# Heavy-lift multirotor drone

**Who and why**
- Survey and inspection firms fly cameras, scanners and sampling gear too heavy for common drones. Two people, one van, several sites a day. They run and mend the aircraft themselves.

**Payload**
- 10 kg, within a 25 kg take-off limit that includes batteries and parachute.
- Payload mounts clamp to two 12 mm rails, 150 or 160 mm apart. Payloads measure up to 250 × 250 × 450 mm high and need 12 V, 2 A.

**Flight**
- Hover for 12 minutes at 25 kg with a fifth of the charge left.
- One motor may fail at full mass without loss of control.
- Parachute that works with the main supply dead, stops the rotors first and lands 25 kg below 9 m/s.
- Precise positioning with heading, forward camera, obstacle sensing, height sensing, orientation lamps.

**Handling**
- Two of the firms' existing packs: 68 × 206 × 85 mm, 3.05 kg, 22.2 V, 25 Ah.
- Packed for the van: 800 × 650 × 1,000 mm high. In use: within a 2.4 m circle.
- One person, no tools: ready to fly in one minute, packs changed in two.
- Landing: twice the full weight on one side's gear.
- Dry weather, dusty fields, −10 to 40 °C.

**Upkeep**
- Propellers, motors, motor electronics, arms and legs are replaced with hand tools, without soldering.

**Volume, cost and maker**
- 100 a year. Works cost up to $7,000 without packs.
- The maker is a small machining and assembly shop. Tool money covers five small moulds, none for a part over 300 mm long. Metal is cut under coolant, all else dry. Wiring is assembled in the same hall, so dry cutting there may make no conductive dust.

# The design

## What 25 kg asks for

Full weight is 25 × 9.81 = 245 N. The cases that size the structure are:

- one rotor at its full 60 N
- landing with 490 N on one side, so 245 N on each of two struts
- the payload at 2 g, because eight rotors at 60 N lift 480 N

## Layout: rotors, folding and packs

| Option | At the brief's limits | Verdict |
|---|---|---|
| Four rotors | propellers of 0.8 m for the same disc area, but no balanced lift with one stopped | out |
| Six rotors | one stopped, its opposite idling: 245/4 = 61 N each | needs a much bigger motor |
| Eight rotors | one stopped; its opposite spins the same way, so it must help to balance yaw: 4 × 43.3 + 35.9 + 2 × 18 = 245 N | chosen |
| Arms fold sideways | 611 mm from hinge to nose, hinge at 200 mm: √(200² + 611²) = 643 mm radius | 1.29 m wide, out |
| Arms fold up | 690 + 611 = 1,300 mm high | out |
| Arms fold down | use the height that the payload already needs | chosen |
| Packs in parallel | 3,450 W / 22.2 V = 155 A | heavy leads |
| Packs in series | 3,450 W / 44.4 V = 78 A | chosen |

The motors stand on a 780 mm radius, 597 mm apart. Propellers of 564 mm leave 33 mm between tips. Folded, the motors hang 39 mm above the floor, so on these legs the ring could grow by less than that.

## A hinge that thrust closes

The pivot lies 19 mm under the tube's axis, so thrust presses the sleeve's head against the bracket. The moment is 60 N × 0.58 m = 35 N m, or about 1 kN at the head's top edge, 35 mm above the pivot. The lock carries the arm's weight: roughly 0.5 kg at 0.58 m is 2.8 N m, near 100 N on a pin 29 mm above the pivot, and twice that in the hard landing. That pin wedges behind two hooks at 6°, which takes up play and is self-locking. A sprung button frees it. Disc springs give 1.8 N m of friction, so a released arm is braked on its way down.

Bracket and sleeve are 7075-T6, hard anodised. The arm is a 25 × 23 mm carbon tube. At the sleeve's mouth, 60 N × 540 mm / 435 mm³ = 74 MPa. Cross bolts clock it at both ends on the neutral axis.

## A hub of flat sheet

Two 2 mm plates stand 40 mm apart. An arm's moment becomes a couple of about 0.9 kN in the plates. Over four M3 screws that is 900/(4 × 3 × 2) = 38 MPa in bearing. Carbon sheet would be stiffer, but routing it dry makes conductive dust. Phenolic laminate is cheap, routes cleanly and insulates under the power board. The hub gets its stiffness from depth, with eight tabbed side panels and fourteen standoffs.

## Rotor and propeller

| Rotor | Needed | Available |
|---|---|---|
| Hover | 31 N, about 0.87 N m | 0.92 N m rated |
| One motor out | 43 N, about 1.2 N m | 1.7 N m peak, for a short time |
| Full thrust | 60 N at 5,500 rpm, about 1.7 N m | 1.7 N m peak |

The drive is direct. At 160 rpm/V the motor gives 0.06 N m per ampere, so its rated 16 A matches 0.92 N m. Hover is only 5% under that and full thrust has nothing to spare, both on estimated torques. They must be measured on a thrust stand in 40 °C air before release; if they come out higher, the motor must grow. Two shielded 696 bearings carry the shaft, whose clip takes the thrust.

Each blade pulls 1.3 kN. Its 8 × 5.5 mm brass bush spreads this to 30 MPa on the nylon. A cap over the holder supports the 4 mm pivot screw at both ends, which cuts its bending to about half of a cantilever's. Blades fold between acetal washers.

## Legs, packs and payload

Fixed struts splay 20.5° to skids 684 mm apart. On the hard landing a 20 × 18 mm strut sees 245 N × 219 mm / 270 mm³ = 199 MPa of bending at its socket. The 16 × 14 mm skid is worse off, because it stands on bumpers at its ends: 245 N × 162 mm / 166 mm³ = 239 MPa beside the strut's tee. A doubler under the floor plate and ribs between the hub plates pass the strut's moment to both plates.

The packs lie side by side on wear strips with 1 mm of play in height. A foam pad on the door holds them lengthwise. Five bars lie under the box. The two end ones carry the rail hangers, whose slots give both rail spacings.

## Materials and processes at 100 a year

Cost and the five-mould limit decide most of this table.

| Pieces | Material | Process and what it asks |
|---|---|---|
| Hub plates, panels, doublers, box, controller tray | phenolic laminate | routed; flat parts, rounded inside corners |
| Hinge bracket, sleeve | aluminium 7075-T6 | milled, hard anodised |
| Pods, blade holders, leg sockets, tees, clamps, hangers | aluminium 6061-T6 | milled; slit clamps instead of bonding |
| Motor base, bell, mast foot and cap | aluminium 6061-T6 | turned, then drilled or milled where needed |
| Pod floor, blade cap | aluminium 6061-T6 | laser-cut flat |
| Ribs, posts, bars | aluminium 6061-T6 | sawn and drilled |
| Motor shaft | stainless 420 | turned, hardened, ground |
| Lock button | stainless 303 | turned, milled |
| Canopy hook | stainless 304 | laser-cut, bent |
| Blades, both hands | PA6-GF30 | moulded over the bush |
| Lamp lens, skid bumper | PC, EPDM | moulded; four moulds in all |
| Canopy, canister, sensor and cable mounts | PA12 | printed; no tools |

Tubes arrive cut and cross-drilled, so no carbon is worked in the hall. Motor electrics, controllers, bearings, plugs, sensors, ejector and parachute are bought.

## Cables and the motor cut

Each arm has a 30 A fuse and plug on the distribution board. Its leads run through bracket and tube, 12.5 mm above the pivot. Folding draws out about 12.5 × π/2 = 20 mm, which a bow in the hub supplies. The speed controller sits in the pod, with plugs in its supply, phase and signal leads.

The parachute trigger has its own cell. It grounds all eight throttle signals, the controllers brake, and it ejects 0.8 s later. Four bridle legs run to pins in the arm brackets.

## Assembly and service

The bottom plate takes doublers, leg sockets, brackets, standoffs and board. Finished arms are pinned and plugged in while the hub is open. Side panels, ribs and top plate close it. Box, rails and gear follow, then equipment, propellers and packs.

Four thumb screws open the battery door. Propellers and motors come off at the pod, and struts slide from their clamps. A controller comes out there too, because its signal lead has a small latched plug in the pod; an unbroken lead would have to be soldered there or renewed through arm and hub. A whole arm is harder: its plug is inside the hub. To lift the top plate, 43 hub screws and 8 rib screws come out, and also 3 canister screws, which lie under the parachute and its ejector.

## Check against the brief

| Target | Verdict |
|---|---|
| 10 kg within 25 kg | missed on the first tally: the budget is 12.9 + 1.1 + 10 = 24.0 kg, but pieces and leads add up to an estimated 15.26 kg before payload, which leaves 9.7 kg with the parachute; to be weighed. The milled pods and hinges must lose at least 0.26 kg, plus what the relays and the check loop and blade straps or catches below add, with their walls worked out anew |
| Payload room, rails, 12 V | met: 518 mm under the hangers for 450 mm, and 286 mm between the struts at that height for 250 mm; rails 160 or 150 mm apart: at 150 mm the payload plug's holder is 6 mm clear of the end of a hanger's foot, which it would overlap by 4 mm if it sat one thread further out, and 0.8 mm clear of the foot's side; 3 A supply less at most 0.5 A for the lamps leaves 2.5 A for the 2 A needed |
| Hover 12 min | to be tested: 1,110 Wh × 0.8 / 3,450 W = 15 min |
| One motor out | to be tested: 43 of 60 N, above rated torque, so land at once |
| Parachute | to be tested: rated 7.3 m/s; braking is not assured if the main supply is dead, so the trigger's own cell must also close a relay at each motor that shorts its phases; loss of the supply cannot work it, because turning rotors feed current back. The cell's strength, the relay's room in the pod and the stopping time have to be tested, and eight add weight. The model that follows lacks these relays, the lighter pods and hinges, and the check loop and blade straps or catches named below; all must be in it before release |
| Sensing and lamps | sensing met, all fitted; lamps met: the two front lamp boards have red LEDs and the other six white ones, all behind clear lenses. With eight alike, only the two red front housings would show the nose, and only by day |
| Existing packs | met in size: two side by side take 136 of 139 mm between the box's posts, and 85 of 86 mm in height. Each also needs the aircraft's plug and a pull strap, which the firms have yet to be asked about |
| Packed size | met: 715 × under 550 × 901 mm, within 800 × 650 × 1,000 mm |
| Open size | met: 2.12 m of the 2.4 m allowed |
| Ready in 1 min, packs in 2 | to be tested; rotors must be parked 8° round to pass the struts |
| Hard landing | to be tested by drop: about 200 MPa in the strut, 239 MPa in the skid, about 1.2 kN on each inner socket screw |
| Dust, −10 to 40 °C | to be tested: bearings are shielded, pods vented |
| Repair without soldering | met, but slow for an arm: three plugs in the pod and the lamp's at its board free a controller, while an arm means opening the hub, with 43 + 8 + 3 = 54 screws. The plugs in the pod should let an arm slide off its leads with the hub closed, which has to be tried |
| Moulds, dust in the hall | met: four moulds of five, the longest part 268 mm against 300 mm; no carbon cut |
| $7,000 | open: not costed, so every piece and the assembly hours must be priced before release; sheet, stock tube, printing and bought motor parts serve it |

The open motors are not sealed against rain, but the brief asks only for dry weather. Two more hazards stay open. Only washer friction keeps folded blades in place, upright beside the lowered arms; a strap or catch for them isn't in the model yet and must be added. Nothing warns of a loose motor-cut lead, so it is tried on the ground with propellers off. A check loop through its plugs must keep the flight controller from starting the motors while one is loose. Unplugging the packs is the only hard isolation.

design.py (build123d, millimetres) builds the pieces and their assembly, and ends with product, the parts list, where each made piece names the folder of its shop programs. Its other words: bodies: what moves as one, the first standing still; joins: how the copies of a body hold; joints: a tree, each at 0 in the pose drawn; holds_by: the pair that keeps a setting, or hand, or load; stops: copies that meet at the end of a range; followers: pushed along until they touch; springs: their two ends; cables: drawn only; order: each copy with the way it comes from, and how far; show: about six seconds of the product at work; in_place: wound, tied or threaded where it sits; carries: the load of its use; yearly: how many are made in a year; spec: the ratings, loads, sizes and flows of such a product; drives: what moves each axis; tools: tool points with their payload; balances: it walks, flies, swims or balances. Part 1 of 4:

FILE: design.py
"""Heavy-lift octocopter with folding arms. The nose points to -y; arm 1 lies 22.5 degrees from +x, the others follow anticlockwise."""

import math

from build123d import *


# ---- Layout
ARM_ANGLES = [22.5 + 45 * k for k in range(8)]
FLAT_ANGLES = [45 * k for k in range(8)]
ARM_Z, HINGE_R, MOTOR_R = 672, 194, 780
FRONT_ARMS, ANTENNA_ARMS, RANGE_ARM = (6, 7), (5, 8), 7
PLATE_T, PANEL_T = 2, 1.5
M3_CLEAR, M25_CLEAR = 3.4, 2.9
PITCH = {2: 0.4, 2.5: 0.45, 3: 0.5, 4: 0.7}
RELIEF = 0.15  # where grinding ends at a head
PILOT = 2.3  # for 2.9 thread-forming screws in nylon

# ---- Hinge: x runs out along the arm from the bracket's face, z = 0 is the tube's axis
BRACKET_L, BRACKET_W, BRACKET_LOW, BRACKET_TOP, BRACKET_WALL = 38, 34, -24, 16, 2
BRACKET_SCREWS = [(x, y) for x in (-34, -4.5) for y in (-12.5, 12.5)]
BRACKET_POST, BRACKET_THREAD, BRACKET_RECESS = 8.5, 7, 0.8
WIRE_Z, WIRE_HOLE, BUSH_FLANGE, BUSH_SINK = -6.5, 16, 19, 1.5
FORK_W, KNUCKLE_R = 24, 5
PIVOT_X, PIVOT_Z, PIVOT_D = 5.5, -19, 5
# The pivot is a friction hinge: three disc springs draw the slit fork onto the bushes' dry flanges with about 950 N, which gives 1.8 N m
PIVOT_SHOULDER, PIVOT_THREAD, DISC_D, DISC_STACK = 35, 8, 10, 1.6
BUSH_OD, BUSH_L, BUSH_RIM, BUSH_RIM_T = 7, 10, 10, 1
HOOK_L, HOOK_LOW, HOOK_RAMP, RAMP_L = 19, 8.5, 10, 5  # the lock pin meets the hook's underside and its ramp at 26 degrees at most
WEDGE, TAKE_UP = 6, 0.8  # the hook's face is a self-locking wedge; the lock pin can rise so much further to take up the play
LOCK_X, LOCK_Z, LOCK_D, LOCK_L, LOCK_SLOT, LOCK_TRAVEL = PIVOT_X, 10, 3, 32, 3.1, 4  # hooks, pin and stem run in PTFE grease
BUTTON_D, BUTTON_HEAD, BUTTON_FLATS, BUTTON_LOW, BUTTON_NECK, BUTTON_TOP = 6, 10, 9, 4, 24, 26
SPRING_OD, SPRING_WIRE, SPRING_SEAT, SPRING_COILS, SPRING_FREE = 8, 0.7, 14, 4, 13
SPRING_FITTED = BUTTON_NECK - SPRING_SEAT
HEAD_L, HEAD_W = 12, FORK_W - 2 * BUSH_RIM_T
SLEEVE_L, SLEEVE_D, SLEEVE_FLOOR, SLEEVE_SLIT = 46, 28.5, 13, 24
LEAD_WAY, LEAD_WAY_Z, LEAD_WAY_EDGE = (15, 8.4), WIRE_Z - 0.3, 1.2
CROSS_BOLT_X, CROSS_FLAT = 26, 13.9
LUG_W, LUG_L, LUG_FILLET, SLIT, LEAD_IN = 10, 7, 3.2, 2, 0.5
SLEEVE_SCREW_Z = -18
BRIDLE_PIN_AT, BRIDLE_PIN_D, BRIDLE_PIN_L, BRIDLE_HOLE_X = (-15, 9.5), 5, 35, -23
ARM_D, TUBE_WALL = 25, 1

# ---- Pod: x = 0 is the motor's axis
POD_W, POD_HALF, POD_WALL, POD_DECK, POD_FLOOR_T = 42, 14.5, 2, 3, 1
POD_REAR, POD_SHOULDER, POD_OPEN, POD_NOSE, NOSE_R = -47, -36, 15, 31, 12
POD_SLEEVE, POD_SEAT, POD_SLIT = -77, -48, -60.5
POD_BOLT_X = -55.5  # a cross bolt clocks the pod on its tube
EAR_T, EAR_Y = 10, 18.2
FLOOR_SCREW_Y, FLOOR_REAR_X, FLOOR_NOSE_X, FLOOR_END = 17, -33, 19, 22
VENT_X, VENT_L, VENT_W, VENT_PITCH, VENT_COUNT = (-18.5, 3.5), 17, 2, 3.6, 5
PHASE_X, PHASE_WINDOW, CLIP_HOLE, POD_WIRE_HOLE = -24, (11.5, 24, 3), 13, 20  # the motor's plug passes through the window
MOTOR_SCREWS = [(12.5 * math.cos(math.radians(a)), 12.5 * math.sin(math.radians(a))) for a in (45, 135, 225, 315)]  # 4 x M3 on 25
LENS_T, LENS_DRAFT = 3.5, 15
LAMP_X, LAMP_L, LAMP_W, LAMP_T, LAMP_SHELF, LAMP_SOCKET_X = 21.5, 13, 20, 1, -9, -3.2
ARM_L = MOTOR_R + POD_SEAT - HINGE_R - SLEEVE_FLOOR

# ---- Motor: z = 0 is the pod's deck
BASE_D, BASE_T, STEM_D, STEM_H = 34, 6, 20, 14.5
BEARING_OD, BEARING_W, BEARING_RING, BEARING_LAND = 15, 5, 8.9, 12.5  # 696, clearance C3
BEARING_SEAT = BEARING_OD - 0.015  # N7
SHAFT_D, SHAFT_HEAD, SHAFT_LOW, SHAFT_TOP, SHAFT_GROOVE = 6, 7, -2.4, 24, (5, 0.75)  # groove for DIN 6799 5
JOURNAL, BELL_BORE, PILOT_D = SHAFT_D - 0.02, SHAFT_D - 0.05, SHAFT_HEAD - 0.02  # the shaft slides through both bearings and is pressed into the bell
STATOR_D, STACK_H, SLOTS, POLES = 60, 8, 24, 28
MOTOR_D, RING_ID, RING_LOW, RING_TOP = 67, 64.6, 5, 16.5
BELL_SPIGOT, BELL_CEILING, BELL_EDGE, BELL_TOP, BELL_HUB = 15, 17, 18, 21.5, 22
PRELOAD_T = BELL_SPIGOT - STEM_H  # a wave washer under the bell preloads the bearings against the clip
BELL_WINDOWS, WINDOW_R = 6, (15, 29)
HOLDER_SCREW_Y = 7

# ---- Propeller: z = 0 is the bell's top
BLADE_PIVOT, BLADE_PIN = 24, 4
BLADE_REST, NOSE_BLADE_REST, PARK = 10, 7, -8
ROOT_T, ROOT_R, WASHER_T, WASHER_D = 5.5, 10, 1, 18
BLADE_BUSH = 8  # moulded into the root, it bears the blade's pull of 1.3 kN
HOLDER_T, HOLDER_GAP, HOLDER_W, CAP_T = 6, ROOT_T + 2 * WASHER_T, 2 * ROOT_R, 2.5
SHOULDER_L, SHOULDER_SEAT, CAP_HOLE = 12, 2.4, BLADE_PIN + 0.03  # the shoulder stays clear of its seat's floor, so the screw clamps the root between holder and cap
HOLDER_WINDOW = (4.5, 10.6)
BLADE_ROWS = [  # span, leading edge, trailing edge, pitch angle, thickness, thickness at the edges, rise
    (11, ROOT_R, -ROOT_R, 0, ROOT_T, ROOT_T, 0),
    (21, 12, -15, 11, 5, 2.8, 0),
    (33, 18, -25, 16, 4, 1.2, 0),
    (46, 20, -30, 17, 3.8, 1, 0),
    (75, 21, -28, 15, 3.5, 1, 0),
    (120, 20, -24, 12, 3, 1, 0),
    (180, 16, -18, 9, 2.4, 1, 0),
    (250, 11, -11, 6, 1.6, 1, 0),
]
WINGLET_ROWS = [(254, 10, -11, 6, 1.9, 1.3, 1.2), (258, 2, -11, 6, 2.6, 2, 6)]

# ---- Hub
HUB_FLAT, HUB_EAR, EAR_HALF = 173, 193.5, 18.5
BOTTOM_Z, TOP_Z = ARM_Z + BRACKET_LOW - PLATE_T, ARM_Z + BRACKET_TOP
DECK_Z, HUB_H = TOP_Z + PLATE_T, BRACKET_TOP - BRACKET_LOW
PANEL_R, PANEL_L, TAB_AT, TAB_L = 163, 96, 22.5, 17
STANDOFF_R, INNER_STANDOFF, NOSE_STANDOFF = 158, (120, 28), (86, -82)
STANDOFFS = [(STANDOFF_R * math.cos(math.radians(a)), STANDOFF_R * math.sin(math.radians(a))) for a in FLAT_ANGLES]
STANDOFFS += [(sx * INNER_STANDOFF[0], sy * INNER_STANDOFF[1]) for sx in (1, -1) for sy in (1, -1)]
STANDOFFS += [(sx * NOSE_STANDOFF[0], NOSE_STANDOFF[1]) for sx in (1, -1)]
NOSE_SLOT_AT, NOSE_SLOT = (97, -92), (20, 9)
BOARD_FLAT, BOARD_T, BOARD_POST = 85, 2, 10
BOARD_POSTS = [(x, y) for x in (-46, 46) for y in (-46, 46)]
BOARD_Z = BOTTOM_Z + PLATE_T + BOARD_POST
ARM_SOCKET, ARM_HEADER = (77, 6), (73, -22)  # radius and offset of the mouth of each arm's power socket, and of its signal header
PACK_PADS = [(33, 35.5), (9, 46), (-9, 46), (-30, 39)]  # plus, the two ends of the series link, minus
POWER_PLUGS, THROTTLE_PLUG, PAYLOAD_OUTLET = [(-8, -51.3), (8, -51.3)], (0, -67.5), (0, 67)
MOTOR_CUT_PLUG = (-18, -63.5)  # takes the parachute trigger's flight-termination lead
RADIO_OUTLET, TRIGGER_OUTLET, CAMERA_OUTLET = [(-43, y) for y in (-14, -21.5, -29)]
NOSE_HOLE, STRUT_HOLE, PAYLOAD_HOLE, MAST_HOLE, CHUTE_HOLE = (0, -120), (-104, 0), (85, 114), (-96, 6), (128, 0)
CABLE_HOLE, DISPLAY_AT, SWITCH_AT, SWITCH_D = 10, (150, -21), (88, 0), 8
# The packs' sockets slant down through the bottom plate and end above the packs' way out
SOCKET_MOUTH, SOCKET_SLANT, SOCKET_WALL = (26, 146), 45, 2
SOCKET_WINDOW, SOCKET_WINDOW_Y, HOLDER_SCREWS = (28, 21, 2), 145.5, [(x, -12) for x in (-19, 19)]

# ---- Landing gear: z runs up the strut from the skid's axis
SKID_X, SKID_D, SKID_L, SPLAY, STRUT_Y = 342, 16, 490, 20.5, 57
STRUT_D, STRUT_L, COLLAR_D, COLLAR_L, COLLAR_SLIT = 20, 648, 24, 30, 22
COLLAR_SCREW_X, COLLAR_REACH = -16.5, -20
BUMPER_D, BUMPER_L, BUMPER_END, BUMPER_GROOVES = 31, 36, 5, (24, 29)
SKID_Z = BUMPER_D / 2
TEE_W, TEE_R, TEE_FLAT, TEE_TOP, TEE_SEAT = 25, 10.5, -10, 12, 14
SKID_FLAT = 10  # the skid's screw lies across it, near the neutral axis
SOCKET_W, SOCKET_H, SOCKET_THREAD = 30, 16, 7.5
SOCKET_SCREWS = [(x, y) for x in (-8.5, 11.5) for y in (-11, 11)]
RIB_L, RIB_T = 30, 6
LEG_L = (BOTTOM_Z - PLATE_T - SKID_Z) / math.cos(math.radians(SPLAY))
SOCKET_X, SOCKET_SEAT = SKID_X - LEG_L * math.sin(math.radians(SPLAY)), TEE_SEAT + STRUT_L - LEG_L

# ---- Battery box and payload rails
BOX_W, BOX_L, BOX_H, BOX_Y, POST_W = 154, 216, 95, 16, 6
POST_X, POST_Y = BOX_W / 2 - PANEL_T - POST_W / 2, BOX_L / 2 - PANEL_T - POST_W / 2
END_SCREW_Z, SIDE_SCREW_Z, POST_THREAD = 33.5, 25.5, 8
FLOOR_Z = BOTTOM_Z - BOX_H
BOX_Z = FLOOR_Z + BOX_H / 2
BAR_W, BAR_T, BAR_PITCH, BAR_HOLES = 10, 5, 10, 13
BAR_Y = [POST_Y * k / 2 for k in range(-2, 3)]
BAR_Z = FLOOR_Z - PANEL_T - BAR_T
RAIL_D, RAIL_L, RAIL_X, RAIL_Y, RAIL_SHIFT = 12, 360, 80, 5, 5  # 12 mm gimbal rails, 160 apart; the slots give 150
HANGER_W, HANGER_DROP, HANGER_FOOT, HANGER_REACH, HANGER_SCREWS, HANGER_ROW = 20, 9.5, 3.5, 45, (-40, -20), 5
PACK, PACK_X, PACK_LEAD_Z, LEAD_GAP, LEAD_WINDOW = (68, 206, 85), 34, 574, 11, (34, 18, 6)
GUIDE_L, GUIDE_W, GUIDE_T, GUIDE_RAMP, GUIDE_X = 210, 6, 4.5, 30, (-62, -7, 7, 62)  # the packs slide between these with 1 mm of play
BOX_PAD, BOX_PAD_T, BOX_PAD_Z, DOOR_NOTCH = (76, 48), 9.5, 613, (104, 5)
STRAP_W, STRAP_T, STRAP_X, STRAP_TAIL, STRAP_LOOP = 18, 1, 14, 80, 5
QS8, XT90, XT30, MR60 = (26, 12, 28), (22, 11, 30), (10.2, 5.2, 21.5), (20.6, 8, 29)  # plugs: width, thickness, length (of a half, for the QS8)
QS8_PIN, QS8_NOSE, ARM_PLUG_L = (8, 14), (22, 9.6, 14), 10
POWER_PLUG_AT, PHASE_PLUG_AT, PLUG_HOLDER_T = (-5, 13, 0), (-9.5, -4, -1), 5.5
SIGNAL_PLUG, SIGNAL_PLUG_AT = (7, 4.6, 16), (-6, -14, 6.5)  # lies over the phase plug
PAYLOAD_PLUG, PLUG_SCREWS = (40, BOX_Y + BOX_L / 2 + 9, BAR_Z - 12), [(x, BOX_Y + POST_Y) for x in (10, 20)]  # clear of the hangers at both rail spacings

# ---- Equipment
CLAMP_W, CLAMP_WALL = 8, 2.5
CLAMP_THREAD = {ARM_D: 7, STRUT_D: 6}
CLAMP_TOP = {ARM_D: 19, STRUT_D: 15}
CLAMP_SCREW_X = {ARM_D: 12, STRUT_D: 9.5}
ANTENNA_R, ANTENNA_CLAMPS, ANTENNA_W, TRAY_W, TRAY_H, TRAY_FLOOR = 352, 19, 60, 74, 16, 5
TIE_X, TIE_W, TIE_T, TIE_LEAD = -62, 3, 1, (-4, 14)  # a tie holds each antenna's lead on the tube
RANGE_R, RANGE_CLAMPS, RANGE_SCREW = 634, 24, (8, 13.5)
RADIO_UP, CRADLE_T = 590, 3
CANOPY_Y, CANOPY_W, CANOPY_L, CANOPY_H, CANOPY_SKIRT, CANOPY_WALL, LIP = -8, 134, 220, 47, 12, 1.5, (24, 7, 6)
HATCH, HATCH_R = (54, 180), 3
LIP_BEAD, LIP_FALL = 1.5, 20  # behind its bead the lip falls away, so that the canopy tilts freely under its hook
HOOK_T, HOOK_W, HOOK_FOOT, HOOK_TOE, HOOK_SCREWS = 0.8, 30, 18, 5, [(x, -139) for x in (-9, 9)]
HOOK_Y = CANOPY_Y - CANOPY_L / 2 - LIP[1] - 1.1
CANOPY_BACK = CANOPY_Y + CANOPY_L / 2
# Draw latch, as y behind the canopy and z above the deck: the loop pulls from the keeper to its eye, on a line 1.8 under the lever's pivot
KEEPER, LATCH_PIVOT, LOOP_EYE, LATCH_END = (7, 14), (22, 8), (29, 2.2), 46
LATCH_W, LATCH_T, LOOP_WIRE, LOOP_W = 12, 1, 1.6, 18
LATCH_SCREWS = [(0, CANOPY_BACK + y) for y in (29, 38)]
DAMPERS, DAMPER_H, DAMPER_HOLE = [(x, y) for x in (-35, 35) for y in (-38, 38)], 8, 6
MAST_AT, MAST_D, MAST_TOP, FOOT_H, FOOT_D, FOOT_FLANGE, FOOT_SCREW_R = (-86, -15), 6, 884, 72, 13, (28, 6), 10
FOOT_SEAT, FOOT_GRIP, FOOT_BORE = 6, 30, 8  # held only low down, the mast sways at about 35 Hz, under the rotors' 49 to 92
CLIP_Z, CLIP_EYE_X = 148, -7.2
MAST_SCREW_Z, MAST_SCREW_FLAT = 18, 6.1  # the cross screw sets the compass's heading
CAP_D, CAP_DISC, CAP_H, CAP_SEAT = 54, 2, 14, 3
FOOT_SCREWS = [(FOOT_SCREW_R * math.cos(math.radians(a)), FOOT_SCREW_R * math.sin(math.radians(a))) for a in (0, 120, 240)]
MAST_L = MAST_TOP - CAP_SEAT - DECK_Z - FOOT_SEAT
CHUTE_X, CHUTE_D, CHUTE_H, CHUTE_WALL, CHUTE_FOOT, CHUTE_FLOOR = 148, 94, 120, 1.6, 3, 5
BRIDLE_ARMS, BRIDLE_NOTCHES, BRIDLE_D = (2, 4, 6, 8), (104, 121, -121, -104), 3
RIM_H, RIM_CLEAR = 8, 7  # the ribs end so far under the rim that the lid snaps on at any turn
TRIGGER_AT, TRIGGER = (45, 68), (22, 40, 12)
CHUTE_SCREWS = [(x - CHUTE_X, y) for x, y in STANDOFFS if math.hypot(x - CHUTE_X, y) < CHUTE_D / 2]
CAMERA_AT, CAMERA_W, CAMERA_SCREWS = (0, -160, 632), 22, [(x, -141) for x in (-8, 8)]
WHIP_AT, WHIP_LEAN, WHIP_L, WHIP_SCREW_Y = (91, 92), 15, 118, 8
SENSOR_FACES, SENSOR_W, SENSOR_DEEP = [(0, -46, 0), (49, -33, 45), (-49, -33, -45)], 29, 16

X, Y, UP, DOWN = Vector(1, 0, 0), Vector(0, 1, 0), Vector(0, 0, 1), Vector(0, 0, -1)
ON_BASE = (Align.CENTER, Align.CENTER, Align.MIN)


# ---------------------------------------------------------------- Features
def on(point, normal):
    """The place at a point whose z is that normal."""
    return Plane(Vector(point), z_dir=normal).location


def rod(point, along, d, length, mode=Mode.ADD):
    with Locations(on(point, along)):
        Cylinder(d / 2, length, align=ON_BASE, mode=mode)


def hole(point, along, d, depth):
    rod(point, along, d, depth, Mode.SUBTRACT)


def seat(point, along, d, depth):
    """A bore for a tube, with its lead-in."""
    hole(point, along, d, depth)
    lead_in(point, along, d, LEAD_IN)


def lead_in(point, along, d, size=0.3):
    with Locations(on(point, along)):
        Cone(d / 2 + size, d / 2 - size, 2 * size, align=ON_BASE, mode=Mode.SUBTRACT)


def tapped(point, along, d, depth):
    """A blind thread, with its core hole three pitches deeper."""
    hole(point, along, d, depth)
    hole(point, along, d - PITCH[d], depth + 3 * PITCH[d])


def block(x, y, z, mode=Mode.ADD):
    """A box between two values of x, y and z."""
    with Locations((sum(x) / 2, sum(y) / 2, sum(z) / 2)):
        Box(abs(x[1] - x[0]), abs(y[1] - y[0]), abs(z[1] - z[0]), mode=mode)


def both(half):
    return (-half, half)


def mirrored(points):
    """An outline from its half on the +x side."""
    return points + [(-x, y) for x, y in reversed(points)]


def outline(points, plane=Plane.XY, radius=0):
    with BuildSketch(plane) as sketch:
        Polygon(*points, align=None)
        if radius:
            fillet(sketch.vertices(), radius)
    return sketch.sketch


def turned(points):
    """Revolves (radius, z) points about z."""
    revolve(outline(points, Plane.XZ), Axis.Z)


def inside_corners(sketch, radius):
    """The corners at which a lug leaves a circle of that radius."""
    return [v for v in sketch.vertices() if abs(math.hypot(v.X, v.Y) - radius) < 1e-4 and min(abs(v.X), abs(v.Y)) > 1e-4]


def tube(d, length, cross_holes=(), along=Y, hole_d=3.1):
    with BuildPart() as p:
        Cylinder(d / 2, length, align=ON_BASE)
        hole((0, 0, 0), UP, d - 2 * TUBE_WALL, length)
        for z in cross_holes:
            hole(Vector(0, 0, z) - along * d, along, hole_d, 2 * d)
    return p.part


# ---------------------------------------------------------------- Arm hinge
def bracket_side():
    """The knuckle and the hook, which stand out from each side of the bracket."""
    with BuildSketch(Plane.XZ) as side:
        with Locations((PIVOT_X / 2, PIVOT_Z)):
            Rectangle(PIVOT_X, 2 * KNUCKLE_R)
        with Locations((PIVOT_X, PIVOT_Z)):
            Circle(KNUCKLE_R)
        back, crown = LOCK_X - LOCK_D / 2 - 0.3, LOCK_Z + TAKE_UP + LOCK_D / 2 + 0.1
        tip, root = ((LOCK_X + LOCK_D / 2 / math.cos(math.radians(WEDGE)) + (LOCK_Z - z) * math.tan(math.radians(WEDGE)), z) for z in (HOOK_LOW, crown))
        foot, under = tip[0] + 0.5, HOOK_LOW + RAMP_L * math.tan(math.radians(HOOK_RAMP))
        nose = [(foot, HOOK_LOW), (foot + RAMP_L, under), (HOOK_L, under), (HOOK_L, under + 2), (HEAD_L, BRACKET_TOP)]
        Polygon((0, HOOK_LOW), (back, HOOK_LOW), (back, crown), root, tip, *nose, (0, BRACKET_TOP), align=None)
        fillet([v for v in side.vertices() if abs(v.Y - crown) < 1e-6], 1.4)
    return side.sketch


def make_hinge_bracket():
    half = BRACKET_W / 2
    with BuildPart() as p:
        block((-BRACKET_L, 0), both(half), (BRACKET_LOW, BRACKET_TOP))
        for y in (half, -FORK_W / 2):
            extrude(Pos(0, y, 0) * bracket_side(), half - FORK_W / 2, dir=-Y)
        with BuildSketch(Plane.XY.offset(BRACKET_LOW)):  # the room for the leads' slack, between four screw posts
            with Locations((-(BRACKET_L + BUSH_SINK) / 2, 0)):
                RectangleRounded(BRACKET_L - 2 * BRACKET_WALL - BUSH_SINK, 2 * BRACKET_POST, 4.5)
            with Locations((-BRACKET_L / 2, 0)):
                RectangleRounded(BRACKET_L - 2 * BRACKET_POST, BRACKET_W - 2 * BRACKET_WALL, 4.5)
        extrude(amount=HUB_H, mode=Mode.SUBTRACT)
        for side in (1, -1):
            with BuildSketch(Plane.XZ.offset(side * half)):
                with Locations((-BRACKET_L / 2, (BRACKET_LOW + BRACKET_TOP) / 2)):
                    RectangleRounded(BRACKET_L - 8, HUB_H - 20, 4)
            extrude(amount=BRACKET_RECESS, both=True, mode=Mode.SUBTRACT)
        hole((0, 0, WIRE_Z), -X, WIRE_HOLE, BRACKET_L)
        hole((0, 0, WIRE_Z), -X, BUSH_FLANGE + 0.5, BUSH_SINK)
        block((-BRACKET_POST, 0), both(SLIT / 2), (BRACKET_LOW, WIRE_Z), Mode.SUBTRACT)  # lets the fork close on the bushes
        hole((PIVOT_X, -half, PIVOT_Z), Y, PIVOT_D, BRACKET_W)
        hole((BRIDLE_PIN_AT[0], -half, BRIDLE_PIN_AT[1]), Y, BRIDLE_PIN_D - 0.02, BRACKET_W)
        for side in (1, -1):
            lead_in((PIVOT_X, side * half, PIVOT_Z), Y * -side, PIVOT_D)
            lead_in((BRIDLE_PIN_AT[0], side * half, BRIDLE_PIN_AT[1]), Y * -side, BRIDLE_PIN_D)
        for x, y in BRACKET_SCREWS:
            tapped((x, y, BRACKET_TOP), DOWN, 3, BRACKET_THREAD)
            tapped((x, y, BRACKET_LOW), UP, 3, BRACKET_THREAD)
    return p.part


def make_hinge_sleeve():
    r, half, heel, lug_end = SLEEVE_D / 2, HEAD_W / 2, PIVOT_Z - PIVOT_X, SLEEVE_SCREW_Z - 3.5
    with BuildPart() as p:
        with BuildSketch(Plane.YZ.offset(HEAD_L)) as barrel:
            Circle(r)
            Rectangle(HEAD_W, -heel, align=(Align.CENTER, Align.MAX))
            fillet(inside_corners(barrel, r), 6.5)
        extrude(amount=SLEEVE_L - HEAD_L)
        block((0, HEAD_L), both(half), (PIVOT_Z + 5, BRACKET_TOP))
        with BuildSketch(Plane.XZ):  # the knuckle, and the heel that stops the fold at 90 degrees; it bears about 55 N m
            with Locations((PIVOT_X, PIVOT_Z)):
                Circle(PIVOT_X - 0.5)
            Polygon((0, PIVOT_Z + 5), (0.5, PIVOT_Z), (PIVOT_X, heel + 0.5), (PIVOT_X + 2, heel), (HEAD_L, heel), (HEAD_L, PIVOT_Z + 5), align=None)
        extrude(amount=half, both=True)
        lug = SLEEVE_L - LUG_L
        taper = [(HEAD_L, heel), (SLEEVE_L, heel), (SLEEVE_L, lug_end), (lug, lug_end), (lug, -r - 0.25), (lug - 4.5, -r - 0.25)]
        extrude(outline(taper, Plane.XZ), half, both=True, mode=Mode.SUBTRACT)
        with BuildSketch(Plane.XY.offset(-r - 0.25)):  # leaves two gussets
            with Locations(((HEAD_L + 1 + lug) / 2, 0)):
                RectangleRounded(lug - HEAD_L - 1, HEAD_W - 5, 3)
        extrude(amount=heel + r, mode=Mode.SUBTRACT)
        for side in (1, -1):
            block((lug, SLEEVE_L), (side * LUG_W / 2, side * half), (lug_end, -r - 0.25), Mode.SUBTRACT)
            hole((CROSS_BOLT_X, side * CROSS_FLAT, 0), Y * side, 7, 1)
        seat((SLEEVE_L, 0, 0), -X, ARM_D, SLEEVE_L - SLEEVE_FLOOR)
        with BuildSketch(Plane.YZ):  # way for the leads, which bend over its bevelled mouth
            with Locations((0, LEAD_WAY_Z)):
                SlotOverall(*LEAD_WAY)
        extrude(amount=SLEEVE_FLOOR, mode=Mode.SUBTRACT)
        chamfer(p.faces().sort_by(Axis.X)[0].inner_wires()[0].edges(), LEAD_WAY_EDGE)
        with BuildSketch(Plane.XY.offset(lug_end)):
            with Locations((SLEEVE_L, 0)):
                SlotOverall(2 * SLEEVE_SLIT, SLIT)
        extrude(amount=10, mode=Mode.SUBTRACT)
        hole((SLEEVE_L - LUG_L / 2, 0, SLEEVE_SCREW_Z), Y, M3_CLEAR, LUG_W / 2)
        hole((SLEEVE_L - LUG_L / 2, 0, SLEEVE_SCREW_Z), -Y, 3, LUG_W / 2)
        hole((CROSS_BOLT_X, -r, 0), Y, 3.1, SLEEVE_D)
        hole((PIVOT_X, -half, PIVOT_Z), Y, BUSH_OD, HEAD_W)
        for side in (1, -1):
            lead_in((PIVOT_X, side * half, PIVOT_Z), Y * -side, BUSH_OD)
        hole((LOCK_X, 0, BRACKET_TOP), DOWN, BUTTON_D, BRACKET_TOP + 4)
        hole((LOCK_X, 0, BRACKET_TOP), DOWN, SPRING_OD + 0.5, BRACKET_TOP - SPRING_SEAT)
        with BuildSketch(Plane.XZ):
            with Locations((LOCK_X, LOCK_Z + (TAKE_UP - LOCK_TRAVEL) / 2)):
                SlotOverall(TAKE_UP + LOCK_TRAVEL + LOCK_D, LOCK_SLOT, rotation=90)
        extrude(amount=half, both=True, mode=Mode.SUBTRACT)
    return p.part


def button_profile():
    r = (BUTTON_D - 0.05) / 2
    return [(0, BUTTON_LOW), (r - 0.3, BUTTON_LOW), (r, BUTTON_LOW + 0.3), (r, BUTTON_NECK), (BUTTON_HEAD / 2, BUTTON_NECK), (BUTTON_HEAD / 2, BUTTON_TOP), (0, BUTTON_TOP)]


def make_lock_button():
    """The flats on its head turn the cross hole into line with the sleeve's slot."""
    with BuildPart() as p:
        turned(button_profile())
        for side in (1, -1):
            block(both(BUTTON_HEAD), (side * BUTTON_FLATS / 2, side * BUTTON_HEAD), (BUTTON_NECK, BUTTON_TOP), Mode.SUBTRACT)
        hole((0, -BUTTON_D, LOCK_Z), Y, LOCK_D - 0.02, 2 * BUTTON_D)
        lead_in((0, BUTTON_D / 2, LOCK_Z), -Y, LOCK_D, LEAD_IN)
    return p.part


def make_lock_spring():
    with BuildPart() as p:
        Cylinder(SPRING_OD / 2, SPRING_FITTED, align=ON_BASE)
        Hole(SPRING_OD / 2 - SPRING_WIRE)
    return p.part


def make_arm_tube():
    return tube(ARM_D, ARM_L, [CROSS_BOLT_X - SLEEVE_FLOOR, ARM_L + POD_BOLT_X - POD_SEAT])


# ---------------------------------------------------------------- Motor pod
def pod_plan(start=POD_REAR, end=POD_NOSE, inset=0):
    """The pod seen from above, between two values of x."""
    half = POD_W / 2 - inset
    with BuildSketch() as plan:
        side = [(POD_REAR, POD_HALF), (POD_REAR + 2.5, POD_HALF), (POD_SHOULDER, half), (POD_NOSE - inset, half)]
        Polygon(*[(x, -y) for x, y in side], *reversed(side), align=None)
        fillet(plan.vertices().group_by(Axis.X)[2], 8)
        fillet(plan.vertices().group_by(Axis.X)[1], 5.5)
        fillet(plan.vertices().group_by(Axis.X)[-1], NOSE_R - inset)
        with Locations(((start + end) / 2, 0)):
            Rectangle(end - start, POD_W + 2, mode=Mode.INTERSECT)
    return plan.sketch


def make_pod():
    r, ceiling, ear = SLEEVE_D / 2, POD_HALF - POD_DECK, POD_SLEEVE + LUG_L
    with BuildPart() as p:
        extrude(pod_plan(), POD_HALF, both=True)
        block((POD_OPEN, POD_NOSE), both(POD_W), (-POD_HALF, ceiling), Mode.SUBTRACT)
        with BuildSketch(Plane.XY.offset(-POD_HALF)):  # room for the speed controller
            with Locations((0, 0)):
                RectangleRounded(-2 * (FLOOR_REAR_X + 4), POD_W - 2 * POD_WALL, 5.5)
                RectangleRounded(-2 * (POD_REAR + POD_WALL), 2 * (FLOOR_SCREW_Y - 4), 5.5)
        extrude(amount=ceiling + POD_HALF, mode=Mode.SUBTRACT)
        with BuildSketch(Plane.YZ.offset(POD_SLEEVE)) as barrel:
            Circle(r)
            Rectangle(POD_W, EAR_T)
            fillet(inside_corners(barrel, r), LUG_FILLET)
        extrude(amount=POD_REAR - POD_SLEEVE)
        for side in (1, -1):
            block((ear, POD_REAR), (side * POD_HALF, side * POD_W), both(POD_HALF), Mode.SUBTRACT)
            hole((POD_SLEEVE + LUG_L / 2, side * EAR_Y, 0), UP, M25_CLEAR, EAR_T / 2)
            hole((POD_SLEEVE + LUG_L / 2, side * EAR_Y, 0), DOWN, 2.5, EAR_T / 2)
            tapped((FLOOR_REAR_X, side * FLOOR_SCREW_Y, -POD_HALF), UP, 2.5, 6)
            hole((FLOOR_NOSE_X, side * FLOOR_SCREW_Y, ceiling), UP, 2.5, POD_DECK)
        seat((POD_SLEEVE, 0, 0), X, ARM_D, POD_SEAT - POD_SLEEVE)
        hole((POD_SEAT, 0, 0), X, POD_WIRE_HOLE, 4)
        hole((POD_BOLT_X, -POD_HALF, 0), Y, 3.1, 2 * POD_HALF)
        with BuildSketch(Plane.XZ):
            with Locations((POD_SLEEVE, 0)):
                SlotOverall(2 * (POD_SLIT - POD_SLEEVE), SLIT)
            with Locations(*[(x, 0) for x in VENT_X]), GridLocations(0, VENT_PITCH, 1, VENT_COUNT):
                SlotOverall(VENT_L, VENT_W)
        extrude(amount=POD_W, both=True, mode=Mode.SUBTRACT)
        with BuildSketch(Plane.XY.offset(ceiling)):
            Circle(CLIP_HOLE / 2)
            with Locations(*MOTOR_SCREWS):
                Circle(M3_CLEAR / 2)
            with Locations((PHASE_X, 0)):
                RectangleRounded(*PHASE_WINDOW)
        extrude(amount=POD_DECK, mode=Mode.SUBTRACT)
    return p.part


def make_pod_floor():
    with BuildPart() as p:
        extrude(pod_plan(end=FLOOR_END), POD_FLOOR_T)
        with BuildSketch():
            with Locations(*[(x, side * FLOOR_SCREW_Y) for x in (FLOOR_REAR_X, FLOOR_NOSE_X) for side in (1, -1)]):
                Circle(M25_CLEAR / 2)
            with Locations((-3, 0)):
                RectangleRounded(30, 8, 1.5)
                with Locations((0, 10), (0, -10)):
                    SlotOverall(30, 2.5)
        extrude(amount=POD_FLOOR_T, mode=Mode.SUBTRACT)
    return p.part


def make_lamp_housing():
    """Closes the pod's open end and carries the navigation lamp."""
    height = 2 * POD_HALF - POD_DECK
    with BuildPart() as p:
        extrude(Pos(0, 0, -POD_HALF) * pod_plan(POD_OPEN + 0.1), height)
        extrude(Pos(0, 0, -POD_HALF) * pod_plan(POD_OPEN, inset=1.5), height, mode=Mode.SUBTRACT)
        extrude(Pos(0, 0, LAMP_SHELF) * pod_plan(POD_OPEN + 0.1, inset=1), 1.5)
        for side in (1, -1):
            rod((FLOOR_NOSE_X, side * FLOOR_SCREW_Y, -POD_HALF), UP, 6.5, height)
            hole((FLOOR_NOSE_X, side * FLOOR_SCREW_Y, -POD_HALF), UP, M25_CLEAR, height)
    return p.part


def make_lamp_lens():
    """Its top face is z = 0."""
    with BuildPart() as p:
        with BuildSketch() as top:
            add(pod_plan(FLOOR_END + 0.2))
            fillet(top.vertices().group_by(Axis.X)[0], 1.5)
        extrude(amount=-LENS_T, taper=LENS_DRAFT)
    return p.part


def make_lamp_board():
    with BuildPart() as p:
        with BuildSketch():
            RectangleRounded(LAMP_L, LAMP_W, 1)
        extrude(amount=LAMP_T)
    return p.part


def make_speed_controller():
    with BuildPart() as p:
        with BuildSketch():
            RectangleRounded(44, 25, 2)
        extrude(amount=7)
        with BuildSketch(Plane.XY.offset(7)), GridLocations(0, 3.6, 1, 6):
            Rectangle(36, 1.2)
        extrude(amount=2)
    return p.part


# ---------------------------------------------------------------- Motor
def motor_base_profile():
    seat, land, lead = BEARING_SEAT / 2, BEARING_LAND / 2, 0.3
    return [(seat + lead, 0), (BASE_D / 2, 0), (BASE_D / 2, BASE_T), (STEM_D / 2 - 0.02, BASE_T), (STEM_D / 2 - 0.02, STEM_H - 0.5), (STEM_D / 2 - 0.52, STEM_H), (seat + lead, STEM_H), (seat, STEM_H - lead),
            (seat, STEM_H - BEARING_W), (land, STEM_H - BEARING_W), (land, BEARING_W), (seat, BEARING_W), (seat, lead)]


def make_motor_base():
    with BuildPart() as p:
        turned(motor_base_profile())
        for x, y in MOTOR_SCREWS:
            hole((x, y, 0), UP, 3, BASE_T)
    return p.part


def make_stator():
    with BuildPart() as p:
        with BuildSketch(Plane.XY.offset(BASE_T)):
            Circle(20)
            with PolarLocations(STATOR_D / 2 - 5.1, SLOTS):
                Rectangle(10, 2.4)
            Circle(STEM_D / 2, mode=Mode.SUBTRACT)
        extrude(amount=STACK_H)
        with Locations((0, 0, BASE_T + STACK_H / 2)), PolarLocations(24.6, SLOTS):
            Box(8.4, 4.9, STACK_H + 4)
    return p.part


def make_magnet_ring():
    with BuildPart() as p:
        rod((0, 0, RING_LOW), UP, MOTOR_D, RING_TOP - RING_LOW)
        hole((0, 0, 0), UP, RING_ID, RING_TOP)
        with Locations((0, 0, BASE_T + STACK_H / 2)), PolarLocations(RING_ID / 2 - 0.9, POLES):
            Box(2, 5.6, STACK_H + 1)
    return p.part


def bell_profile():
    bore, spigot = BELL_BORE / 2, RING_ID / 2 - 0.03
    return [(bore, BELL_SPIGOT + 0.3), (bore + 0.3, BELL_SPIGOT), (BEARING_RING / 2, BELL_SPIGOT), (BEARING_RING / 2, BELL_CEILING), (spigot - 1.2, BELL_CEILING), (spigot - 1.2, BELL_SPIGOT), (spigot - 0.3, BELL_SPIGOT), (spigot, BELL_SPIGOT + 0.3), (spigot, RING_TOP),
            (MOTOR_D / 2, RING_TOP), (MOTOR_D / 2, BELL_EDGE), (BELL_HUB / 2 + 1, BELL_TOP - 1), (BELL_HUB / 2, BELL_TOP), (bore, BELL_TOP)]


def make_bell():
    """With its shaft and magnet ring it is balanced to G6.3 by dabs of epoxy, which are left out."""
    with BuildPart() as p:
        turned(bell_profile())
        with BuildSketch(Plane.XY.offset(BELL_SPIGOT)) as windows:
            Circle(WINDOW_R[1])
            Circle(WINDOW_R[0], mode=Mode.SUBTRACT)
            with PolarLocations(WINDOW_R[1] / 2, BELL_WINDOWS):
                Rectangle(WINDOW_R[1] + 2, 4, mode=Mode.SUBTRACT)
            fillet(windows.vertices(), 2.5)
        extrude(amount=BELL_TOP, mode=Mode.SUBTRACT)
        for y in both(HOLDER_SCREW_Y):
            hole((0, y, BELL_CEILING), UP, 3, BELL_TOP)
    return p.part


def shaft_profile():
    """The head holds the bell against the thrust and centres the blade holder."""
    r, (groove_d, groove_w) = JOURNAL / 2, SHAFT_GROOVE
    groove, neck = -groove_w, BELL_TOP - groove_w
    return [(0, SHAFT_LOW), (r - 0.3, SHAFT_LOW), (r, SHAFT_LOW + 0.3), (r, groove), (groove_d / 2, groove), (groove_d / 2, 0), (r, 0),
            (r, neck), (r - RELIEF, neck), (r - RELIEF, BELL_TOP), (PILOT_D / 2, BELL_TOP), (PILOT_D / 2, SHAFT_TOP), (0, SHAFT_TOP)]


def make_motor_shaft():
    with BuildPart() as p:
        turned(shaft_profile())
    return p.part


# ---------------------------------------------------------------- Propeller
def holder_plan():
    with BuildSketch() as plan:
        SlotCenterToCenter(2 * BLADE_PIVOT, HOLDER_W)
        Circle(BELL_HUB / 2)
        fillet(inside_corners(plan, BELL_HUB / 2), 6)
    return plan.sketch


def make_blade_holder():
    stop = BLADE_PIVOT - ROOT_R
    with BuildPart() as p:
        extrude(holder_plan(), HOLDER_T + HOLDER_GAP)
        with BuildSketch(Plane.XY.offset(HOLDER_T)):
            for side in (1, -1):
                with Locations((side * (stop + ROOT_R + 1), 0)):  # the walls at which a folded blade stops
                    Rectangle(2 * ROOT_R + 2, 2 * HOLDER_W)
                with Locations((side * BLADE_PIVOT, 0)):
                    Circle(ROOT_R + 0.5)
                with Locations((side * sum(HOLDER_WINDOW) / 2, 0)):
                    Rectangle(HOLDER_WINDOW[1] - HOLDER_WINDOW[0], 2 * HOLDER_W)
        extrude(amount=HOLDER_GAP, mode=Mode.SUBTRACT)
        hole((0, 0, 0), UP, SHAFT_HEAD, HOLDER_T + HOLDER_GAP)
        for side in (1, -1):
            hole((0, side * HOLDER_SCREW_Y, 0), UP, M3_CLEAR, HOLDER_T + HOLDER_GAP)
            hole((side * BLADE_PIVOT, 0, 0), UP, 3, HOLDER_T)
            hole((side * BLADE_PIVOT, 0, HOLDER_T), DOWN, BLADE_PIN, SHOULDER_SEAT)
    return p.part


def make_blade_cap():
    with BuildPart() as p:
        extrude(holder_plan(), CAP_T)
        hole((0, 0, 0), UP, SHAFT_D, CAP_T)
        for side in (1, -1):
            hole((0, side * HOLDER_SCREW_Y, 0), UP, M3_CLEAR, CAP_T)
            hole((side * BLADE_PIVOT, 0, 0), UP, CAP_HOLE, CAP_T)
    return p.part


def blade_rows(count=23):
    """The blade's rows at even steps, on curves that pass through the listed ones and never overshoot them."""
    rates = [[(v - u) / (b[0] - a[0]) for u, v in zip(a, b)] for a, b in zip(BLADE_ROWS, BLADE_ROWS[1:])]
    slopes = [rates[0], *([2 * u * v / (u + v) if u * v > 0 else 0 for u, v in zip(a, b)] for a, b in zip(rates, rates[1:])), rates[-1]]
    first, last, rows = BLADE_ROWS[0][0], BLADE_ROWS[-1][0], []
    for i in range(count):
        x = first + (last - first) * i / (count - 1)
        k = max(j for j, row in enumerate(BLADE_ROWS[:-1]) if row[0] <= x)
        h = BLADE_ROWS[k + 1][0] - BLADE_ROWS[k][0]
        t = (x - BLADE_ROWS[k][0]) / h
        rows.append([(1 + 2 * t) * (1 - t) ** 2 * a + t * (1 - t) ** 2 * h * u + t * t * (3 - 2 * t) * b + t * t * (t - 1) * h * v for a, b, u, v in zip(BLADE_ROWS[k], BLADE_ROWS[k + 1], slopes[k], slopes[k + 1])])
    return rows


def camber(row, f):
    """The point of a row's camber line that lies a fraction f of the chord behind the leading edge."""
    x, lead, trail, pitch, thick, edge, rise = row
    y = lead + (trail - lead) * f
    return Vector(x, y, rise + y * math.tan(math.radians(pitch)) + 2.4 * (thick - edge) * f * (1 - f))


def aerofoil(row):
    swell = [(0, 0), (0.15, 0.8), (0.35, 1), (0.65, 0.65), (1, 0)]
    upper, lower = ([camber(row, f) + UP * side * (row[5] + (row[4] - row[5]) * s) / 2 for f, s in swell] for side in (1, -1))
    steps = [f for f, _ in swell]
    return Face(Wire([Edge.make_spline(upper, parameters=steps), Edge.make_line(upper[-1], lower[-1]), Edge.make_spline(lower, parameters=steps), Edge.make_line(lower[0], upper[0])]))


def blade(clockwise):
    """Blades are paired within 0.05 g, and each propeller is balanced."""
    rows = blade_rows()
    with BuildPart() as p:
        loft([aerofoil(row) for row in rows])
        loft([aerofoil(row) for row in (rows[-1], *WINGLET_ROWS)], ruled=True)
        with BuildSketch():
            Circle(ROOT_R)
            Rectangle(rows[0][0], 2 * ROOT_R, align=(Align.MIN, Align.CENTER))
            Circle(BLADE_BUSH / 2, mode=Mode.SUBTRACT)
        extrude(amount=ROOT_T / 2, both=True)
        if clockwise:
            mirror(about=Plane.XZ, mode=Mode.REPLACE)
    return p.part


def make_blade_ccw():
    return blade(False)


def make_blade_cw():
    return blade(True)


def about_hub(angles, spots):
    """(radius, offset) spots, repeated at each angle."""
    return [(r * math.cos(a) - t * math.sin(a), r * math.sin(a) + t * math.cos(a)) for a in map(math.radians, angles) for r, t in spots]


CORNER_SCREWS = about_hub(ARM_ANGLES, [(HINGE_R + x, y) for x, y in BRACKET_SCREWS])
LEG_SCREWS = [(sx * (SOCKET_X + x), sy * STRUT_Y + y) for sx in (1, -1) for sy in (1, -1) for x, y in SOCKET_SCREWS]
RIB_SCREWS = [(x, y) for x, y in LEG_SCREWS if abs(y) > STRUT_Y]
RIB_PITCH = SOCKET_SCREWS[-1][0] - SOCKET_SCREWS[0][0]
RIBS = [((a[0] + b[0]) / 2, a[1]) for a, b in zip(RIB_SCREWS[::2], RIB_SCREWS[1::2])]
BOX_POSTS = [(x, BOX_Y + y) for y in BAR_Y[::2] for x in both(POST_X)]
FLOOR_HOLES = [NOSE_HOLE, STRUT_HOLE, PAYLOAD_HOLE]
DECK_HOLES = [MAST_HOLE, CHUTE_HOLE, *about_hub([45], [DISPLAY_AT]), *about_hub([ARM_ANGLES[k - 1] for k in BRIDLE_ARMS], [(HINGE_R + BRIDLE_HOLE_X, 0)])]
SOCKET_HOLDER_SCREWS = [(mouth + x, SOCKET_MOUTH[1] + y) for mouth in both(SOCKET_MOUTH[0]) for x, y in HOLDER_SCREWS]
WHIP_SCREWS = [(x, WHIP_AT[1] + y) for x in both(WHIP_AT[0]) for y in both(WHIP_SCREW_Y)]


def under_doubler(x, y):
    return abs(x) > 100 and abs(y) < 55


def hub_plate():
    """The outline and the holes that both hub plates have."""
    root = 28
    neck = (HUB_FLAT - root * math.sin(math.pi / 8)) / math.cos(math.pi / 8)
    with BuildSketch() as plate:
        Polygon(*about_hub(ARM_ANGLES, [(neck, -root), (HUB_EAR, -EAR_HALF), (HUB_EAR, EAR_HALF), (neck, root)]), align=None)
        fillet([v for v in plate.vertices() if math.hypot(v.X, v.Y) < HUB_EAR], 15)
        fillet([v for v in plate.vertices() if math.hypot(v.X, v.Y) > HUB_EAR], 2)
        with Locations(*CORNER_SCREWS, *STANDOFFS):
            Circle(M3_CLEAR / 2, mode=Mode.SUBTRACT)
        with PolarLocations(PANEL_R, 8), Locations((0, TAB_AT), (0, -TAB_AT)):
            SlotOverall(TAB_L + 2, PANEL_T + 0.2, rotation=90, mode=Mode.SUBTRACT)
    return plate.sketch

def make_bottom_plate():
    with BuildPart() as p:
        extrude(hub_plate(), PLATE_T)
        with BuildSketch():
            with Locations(*LEG_SCREWS, *BOX_POSTS, *BOARD_POSTS, *CAMERA_SCREWS, *WHIP_SCREWS, *SOCKET_HOLDER_SCREWS):
                Circle(M3_CLEAR / 2)
            with PolarLocations(HINGE_R - BRACKET_L / 2, 8, ARM_ANGLES[0]):
                RectangleRounded(15, 14, 2)
            with Locations(*[(x, SOCKET_WINDOW_Y) for x in both(SOCKET_MOUTH[0])]):
                RectangleRounded(*SOCKET_WINDOW)
            with Locations(*[(x, NOSE_SLOT_AT[1]) for x in both(NOSE_SLOT_AT[0])]):
                SlotOverall(*NOSE_SLOT)
            with Locations(*FLOOR_HOLES):
                Circle(CABLE_HOLE / 2)
            with Locations(*[(x, WHIP_AT[1]) for x in both(WHIP_AT[0])]):
                Circle(2.5)
        extrude(amount=PLATE_T, mode=Mode.SUBTRACT)
    return p.part


def make_top_plate():
    with BuildPart() as p:
        extrude(hub_plate(), PLATE_T)
        with BuildSketch():
            with Locations((0, CANOPY_Y)):  # under the canopy
                RectangleRounded(*HATCH, HATCH_R)
                with Locations(*DAMPERS):
                    Circle(DAMPER_HOLE / 2)
            with Locations(*HOOK_SCREWS, *LATCH_SCREWS):
                Circle(2.1)
            with Locations(MAST_AT), Locations(*FOOT_SCREWS):
                Circle(M3_CLEAR / 2)
            with Locations(*RIB_SCREWS):
                Circle(M3_CLEAR / 2)
            with Locations(*DECK_HOLES):
                Circle(CABLE_HOLE / 2)
            with Locations(SWITCH_AT):
                Circle(SWITCH_D / 2)
        extrude(amount=PLATE_T, mode=Mode.SUBTRACT)
    return p.part


def make_side_panel():
    with BuildPart() as p:
        with BuildSketch():
            Rectangle(PANEL_L, HUB_H - 0.2)
            with Locations((TAB_AT, 0), (-TAB_AT, 0)):
                Rectangle(TAB_L, HUB_H + 2 * PLATE_T)
            with Locations(*[(x + dx, y) for x in both(TAB_AT) for dx in both(TAB_L / 2 + 1.1) for y in both(HUB_H / 2 - 0.1)]):
                Circle(1.1, mode=Mode.SUBTRACT)  # cutter relief
        extrude(amount=PANEL_T)
    return p.part


def make_leg_doubler():
    edge = [(86, 75), (125, 75), (157, 56), (162, 40)]
    with BuildPart() as p:
        with BuildSketch():
            add(outline(edge + [(x, -y) for x, y in reversed(edge)], radius=4))
            with Locations(*[(x, y) for x, y in LEG_SCREWS if x > 0], *[(x, y) for x, y in CORNER_SCREWS + STANDOFFS if x > 0 and under_doubler(x, y)]):
                Circle(M3_CLEAR / 2, mode=Mode.SUBTRACT)
            with Locations((-STRUT_HOLE[0], 0)):
                Circle(CABLE_HOLE / 2 + 2, mode=Mode.SUBTRACT)
            for y, slant in ((0, 0), (17, 18), (-17, -18), (35, 18), (-35, -18)):
                with Locations((141, y)):
                    SlotOverall(22, 3.5, rotation=slant, mode=Mode.SUBTRACT)
        extrude(amount=PLATE_T)
    return p.part


def make_leg_rib():
    """Stands between the hub plates over a leg socket, so that both plates take the leg's moment."""
    with BuildPart() as p:
        Box(RIB_L, RIB_T, HUB_H, align=ON_BASE)
        with GridLocations(RIB_PITCH, 0, 2, 1):
            Hole(M3_CLEAR / 2)
    return p.part


def make_distribution_board():
    with BuildPart() as p:
        with BuildSketch():
            RegularPolygon(BOARD_FLAT, 8, major_radius=False, rotation=ARM_ANGLES[0])
            with Locations(*BOARD_POSTS):
                Circle(1.6, mode=Mode.SUBTRACT)
        extrude(amount=BOARD_T)
    return p.part


# ---------------------------------------------------------------- Landing gear
def strut_collar(mouth, way):
    """A slit collar for a strut. Its mouth is at that z, and it runs COLLAR_L along z that way (1 or -1)."""
    r, screw = COLLAR_D / 2, (COLLAR_SCREW_X, 0, mouth + way * LUG_L / 2)
    with BuildSketch(Plane.XY.offset(mouth)) as section:
        Circle(r)
        Rectangle(-COLLAR_REACH, LUG_W, align=(Align.MAX, Align.CENTER))
        fillet(inside_corners(section, r), LUG_FILLET)
    extrude(section.sketch, way * COLLAR_L)
    block((COLLAR_REACH, -r - 0.25), both(r), (mouth + way * LUG_L, mouth + way * COLLAR_L), Mode.SUBTRACT)
    with BuildSketch(Plane.YZ) as slit:
        with Locations((0, mouth)):
            SlotOverall(2 * COLLAR_SLIT, SLIT, rotation=90)
    extrude(slit.sketch, COLLAR_REACH, mode=Mode.SUBTRACT)
    hole(screw, -Y, M3_CLEAR, LUG_W / 2)
    hole(screw, Y, 3, LUG_W / 2)


SOCKET_FACE = Plane(origin=(0, 0, 0)).rotated((0, SPLAY, 0))


def make_leg_socket():
    mouth = -SOCKET_H - COLLAR_L
    with BuildPart() as p:
        with BuildSketch(Plane.XY.offset(-SOCKET_H)):
            RectangleRounded(SOCKET_W, SOCKET_W, 3)
        extrude(amount=SOCKET_W)
        split(bisect_by=SOCKET_FACE, keep=Keep.BOTTOM)
        strut_collar(mouth, 1)
        seat((0, 0, mouth), UP, STRUT_D, SOCKET_SEAT - mouth)
        hole((0, 0, SOCKET_SEAT), UP, 14, SOCKET_W)
        for spot in SOCKET_SCREWS:
            tapped(SOCKET_FACE.from_local_coords(spot), -SOCKET_FACE.z_dir, 3, SOCKET_THREAD)
    return p.part


def make_skid_tee():
    with BuildPart() as p:
        with BuildSketch(Plane.XZ):
            Circle(TEE_R)
            Polygon(*mirrored([(TEE_R, 0), (TEE_W / 2, TEE_TOP - 3), (TEE_W / 2, TEE_TOP)]), align=None)
        extrude(amount=TEE_W / 2, both=True)
        block(both(TEE_R), both(TEE_W), (-TEE_R, TEE_FLAT), Mode.SUBTRACT)
        strut_collar(TEE_TOP + COLLAR_L, -1)
        seat((0, 0, TEE_TOP + COLLAR_L), DOWN, STRUT_D, TEE_TOP + COLLAR_L - TEE_SEAT)
        hole((0, -TEE_W, 0), Y, SKID_D + 0.05, 2 * TEE_W)
        hole((-TEE_W, 0, 0), X, 3.1, 2 * TEE_W)
        for side in (1, -1):
            hole((side * SKID_FLAT, 0, 0), X * side, 7, 2)
    return p.part


def make_strut():
    return tube(STRUT_D, STRUT_L)


def make_skid():
    return tube(SKID_D, SKID_L, [SKID_L / 2 + y for y in both(STRUT_Y)], X)


def make_skid_bumper():
    """The closed end is at z = 0."""
    r, grip = BUMPER_D / 2, SKID_D / 2 - 0.3
    with BuildPart() as p:
        with BuildSketch(Plane.XZ) as section:
            Polygon((4, 0), (r, 0), (r, BUMPER_L), (grip, BUMPER_L), (grip, BUMPER_END), (4, BUMPER_END), align=None)
            fillet(section.vertices().group_by(Axis.X)[-1], 5)
            with Locations(*[(r + 0.4, z) for z in BUMPER_GROOVES]):
                Circle(1, mode=Mode.SUBTRACT)
        revolve(axis=Axis.Z)
    return p.part


# ---------------------------------------------------------------- Battery box and rails
def panel(length, width, holes, radius=2):
    with BuildSketch() as sheet:
        RectangleRounded(length, width, radius)
        with Locations(*holes):
            Circle(M3_CLEAR / 2, mode=Mode.SUBTRACT)
    return sheet.sketch


END_SCREWS = [(x, z) for x in both(POST_X) for z in both(END_SCREW_Z)]
SIDE_SCREWS = [(y, z) for y in BAR_Y[::2] for z in both(SIDE_SCREW_Z)]
BAR_SCREWS = [(x, y) for y in BAR_Y for x in both(POST_X)]
BAR_BOLTS = [(x, BOX_Y + y) for y in BAR_Y[1::2] for x in both(POST_X)]


def make_box_side():
    with BuildPart() as p:
        extrude(panel(BOX_L - 2 * PANEL_T, BOX_H - 0.4, SIDE_SCREWS), PANEL_T)
    return p.part


def make_box_front():
    with BuildPart() as p:
        extrude(panel(BOX_W, BOX_H - 0.4, END_SCREWS), PANEL_T)
    return p.part


def make_box_door():
    with BuildPart() as p:
        extrude(panel(BOX_W, BOX_H - 0.4, END_SCREWS), PANEL_T)
        with BuildSketch():
            with Locations(*[(x, PACK_LEAD_Z - BOX_Z) for x in both(SOCKET_MOUTH[0])]):
                RectangleRounded(*LEAD_WINDOW)
            with Locations((0, BOX_H / 2)):  # passes under the packs' sockets
                RectangleRounded(DOOR_NOTCH[0], 2 * DOOR_NOTCH[1], 3)
        extrude(amount=PANEL_T, mode=Mode.SUBTRACT)
    return p.part


def make_box_floor():
    with BuildPart() as p:
        extrude(panel(BOX_W, BOX_L, BAR_SCREWS), PANEL_T)
    return p.part


def make_box_post():
    with BuildPart() as p:
        Box(POST_W, POST_W, BOX_H)
        for side in (1, -1):
            tapped((0, 0, side * BOX_H / 2), DOWN * side, 3, POST_THREAD)
            hole((0, -POST_W / 2, side * END_SCREW_Z), Y, 3, POST_W)
            hole((-POST_W / 2, 0, side * SIDE_SCREW_Z), X, 3, POST_W)
    return p.part


def make_floor_bar():
    with BuildPart() as p:
        Box(BOX_W, BAR_W, BAR_T, align=ON_BASE)
        with GridLocations(BAR_PITCH, 0, BAR_HOLES, 1):
            Hole(1.5)
        with Locations(*[on((x, 0, 0), DOWN) for x in both(POST_X)]):
            CounterSinkHole(M3_CLEAR / 2, 3.4, counter_sink_angle=90)
    return p.part


def make_pack_guide():
    """A wear strip of cotton phenolic that runs along +y to the door, where its mitred end leads the pack in."""
    with BuildPart() as p:
        extrude(outline([(0, 0), (GUIDE_L, 0), (GUIDE_L - GUIDE_T / math.tan(math.radians(GUIDE_RAMP)), GUIDE_T), (0, GUIDE_T)], Plane.YZ), GUIDE_W / 2, both=True)
    return p.part


def make_box_pad():
    """On the door; it presses both packs against the box's front."""
    with BuildPart() as p:
        with BuildSketch():
            RectangleRounded(*BOX_PAD, 4)
        extrude(amount=BOX_PAD_T)
    return p.part


def make_pack_strap():
    """Lies over and under a pack, whose rear end is y = 0, and stands off as a loop to pull on."""
    with BuildPart() as p:
        for inset, mode in ((0, Mode.ADD), (STRAP_T, Mode.SUBTRACT)):
            with BuildSketch(Plane.YZ) as side:
                with Locations((-STRAP_TAIL, 0)):
                    Rectangle(STRAP_TAIL + STRAP_LOOP + STRAP_T - inset, PACK[2] + 2 * (STRAP_T - inset), align=(Align.MIN, Align.CENTER))
                fillet(side.vertices().group_by(Axis.X)[-1], STRAP_LOOP - inset)
            extrude(amount=STRAP_W / 2, both=True, mode=mode)
    return p.part


SOCKET_AXES = Rot(SOCKET_SLANT, 0, 0)  # z points into the socket


def make_socket_holder():
    """The origin is the middle of the socket's mouth, on the underside of the bottom plate."""
    half_w, half_t, length = QS8[0] / 2 + 0.2, QS8[1] / 2 + 0.2, QS8[2]
    with BuildPart() as p:
        with Locations(SOCKET_AXES):
            block(both(half_w + SOCKET_WALL), both(half_t + SOCKET_WALL), (1, length + SOCKET_WALL))
        for x, y in HOLDER_SCREWS:
            rod((x, y, PLATE_T), UP, 7.5, 10)
            block((x, 0), (y - 2, y + 2), (PLATE_T, PLATE_T + 10))
            hole((x, y, PLATE_T), UP, PILOT, 8.5)
        with Locations(SOCKET_AXES):
            block(both(half_w), both(half_t), (-length, length), Mode.SUBTRACT)
            block(both(half_w - SOCKET_WALL), both(half_t - SOCKET_WALL), (0, 2 * length), Mode.SUBTRACT)
        split(bisect_by=Plane.XY.offset(PLATE_T))
    return p.part


def clamp_ring(d, top):
    """A slit ring about y with a flat top, and its lug below."""
    r = d / 2 + CLAMP_WALL
    with BuildSketch(Plane.XZ) as ring:
        Circle(r)
        Rectangle(LUG_W, r + 8, align=(Align.CENTER, Align.MAX))
        fillet(inside_corners(ring, r), LUG_FILLET)
        Rectangle(2 * r, top, align=(Align.CENTER, Align.MIN))
        Circle(d / 2, mode=Mode.SUBTRACT)
        Rectangle(SLIT, r + 9, align=(Align.CENTER, Align.MAX), mode=Mode.SUBTRACT)
    return ring.sketch


def clamp_screw_z(d):
    return -d / 2 - CLAMP_WALL - 4.5
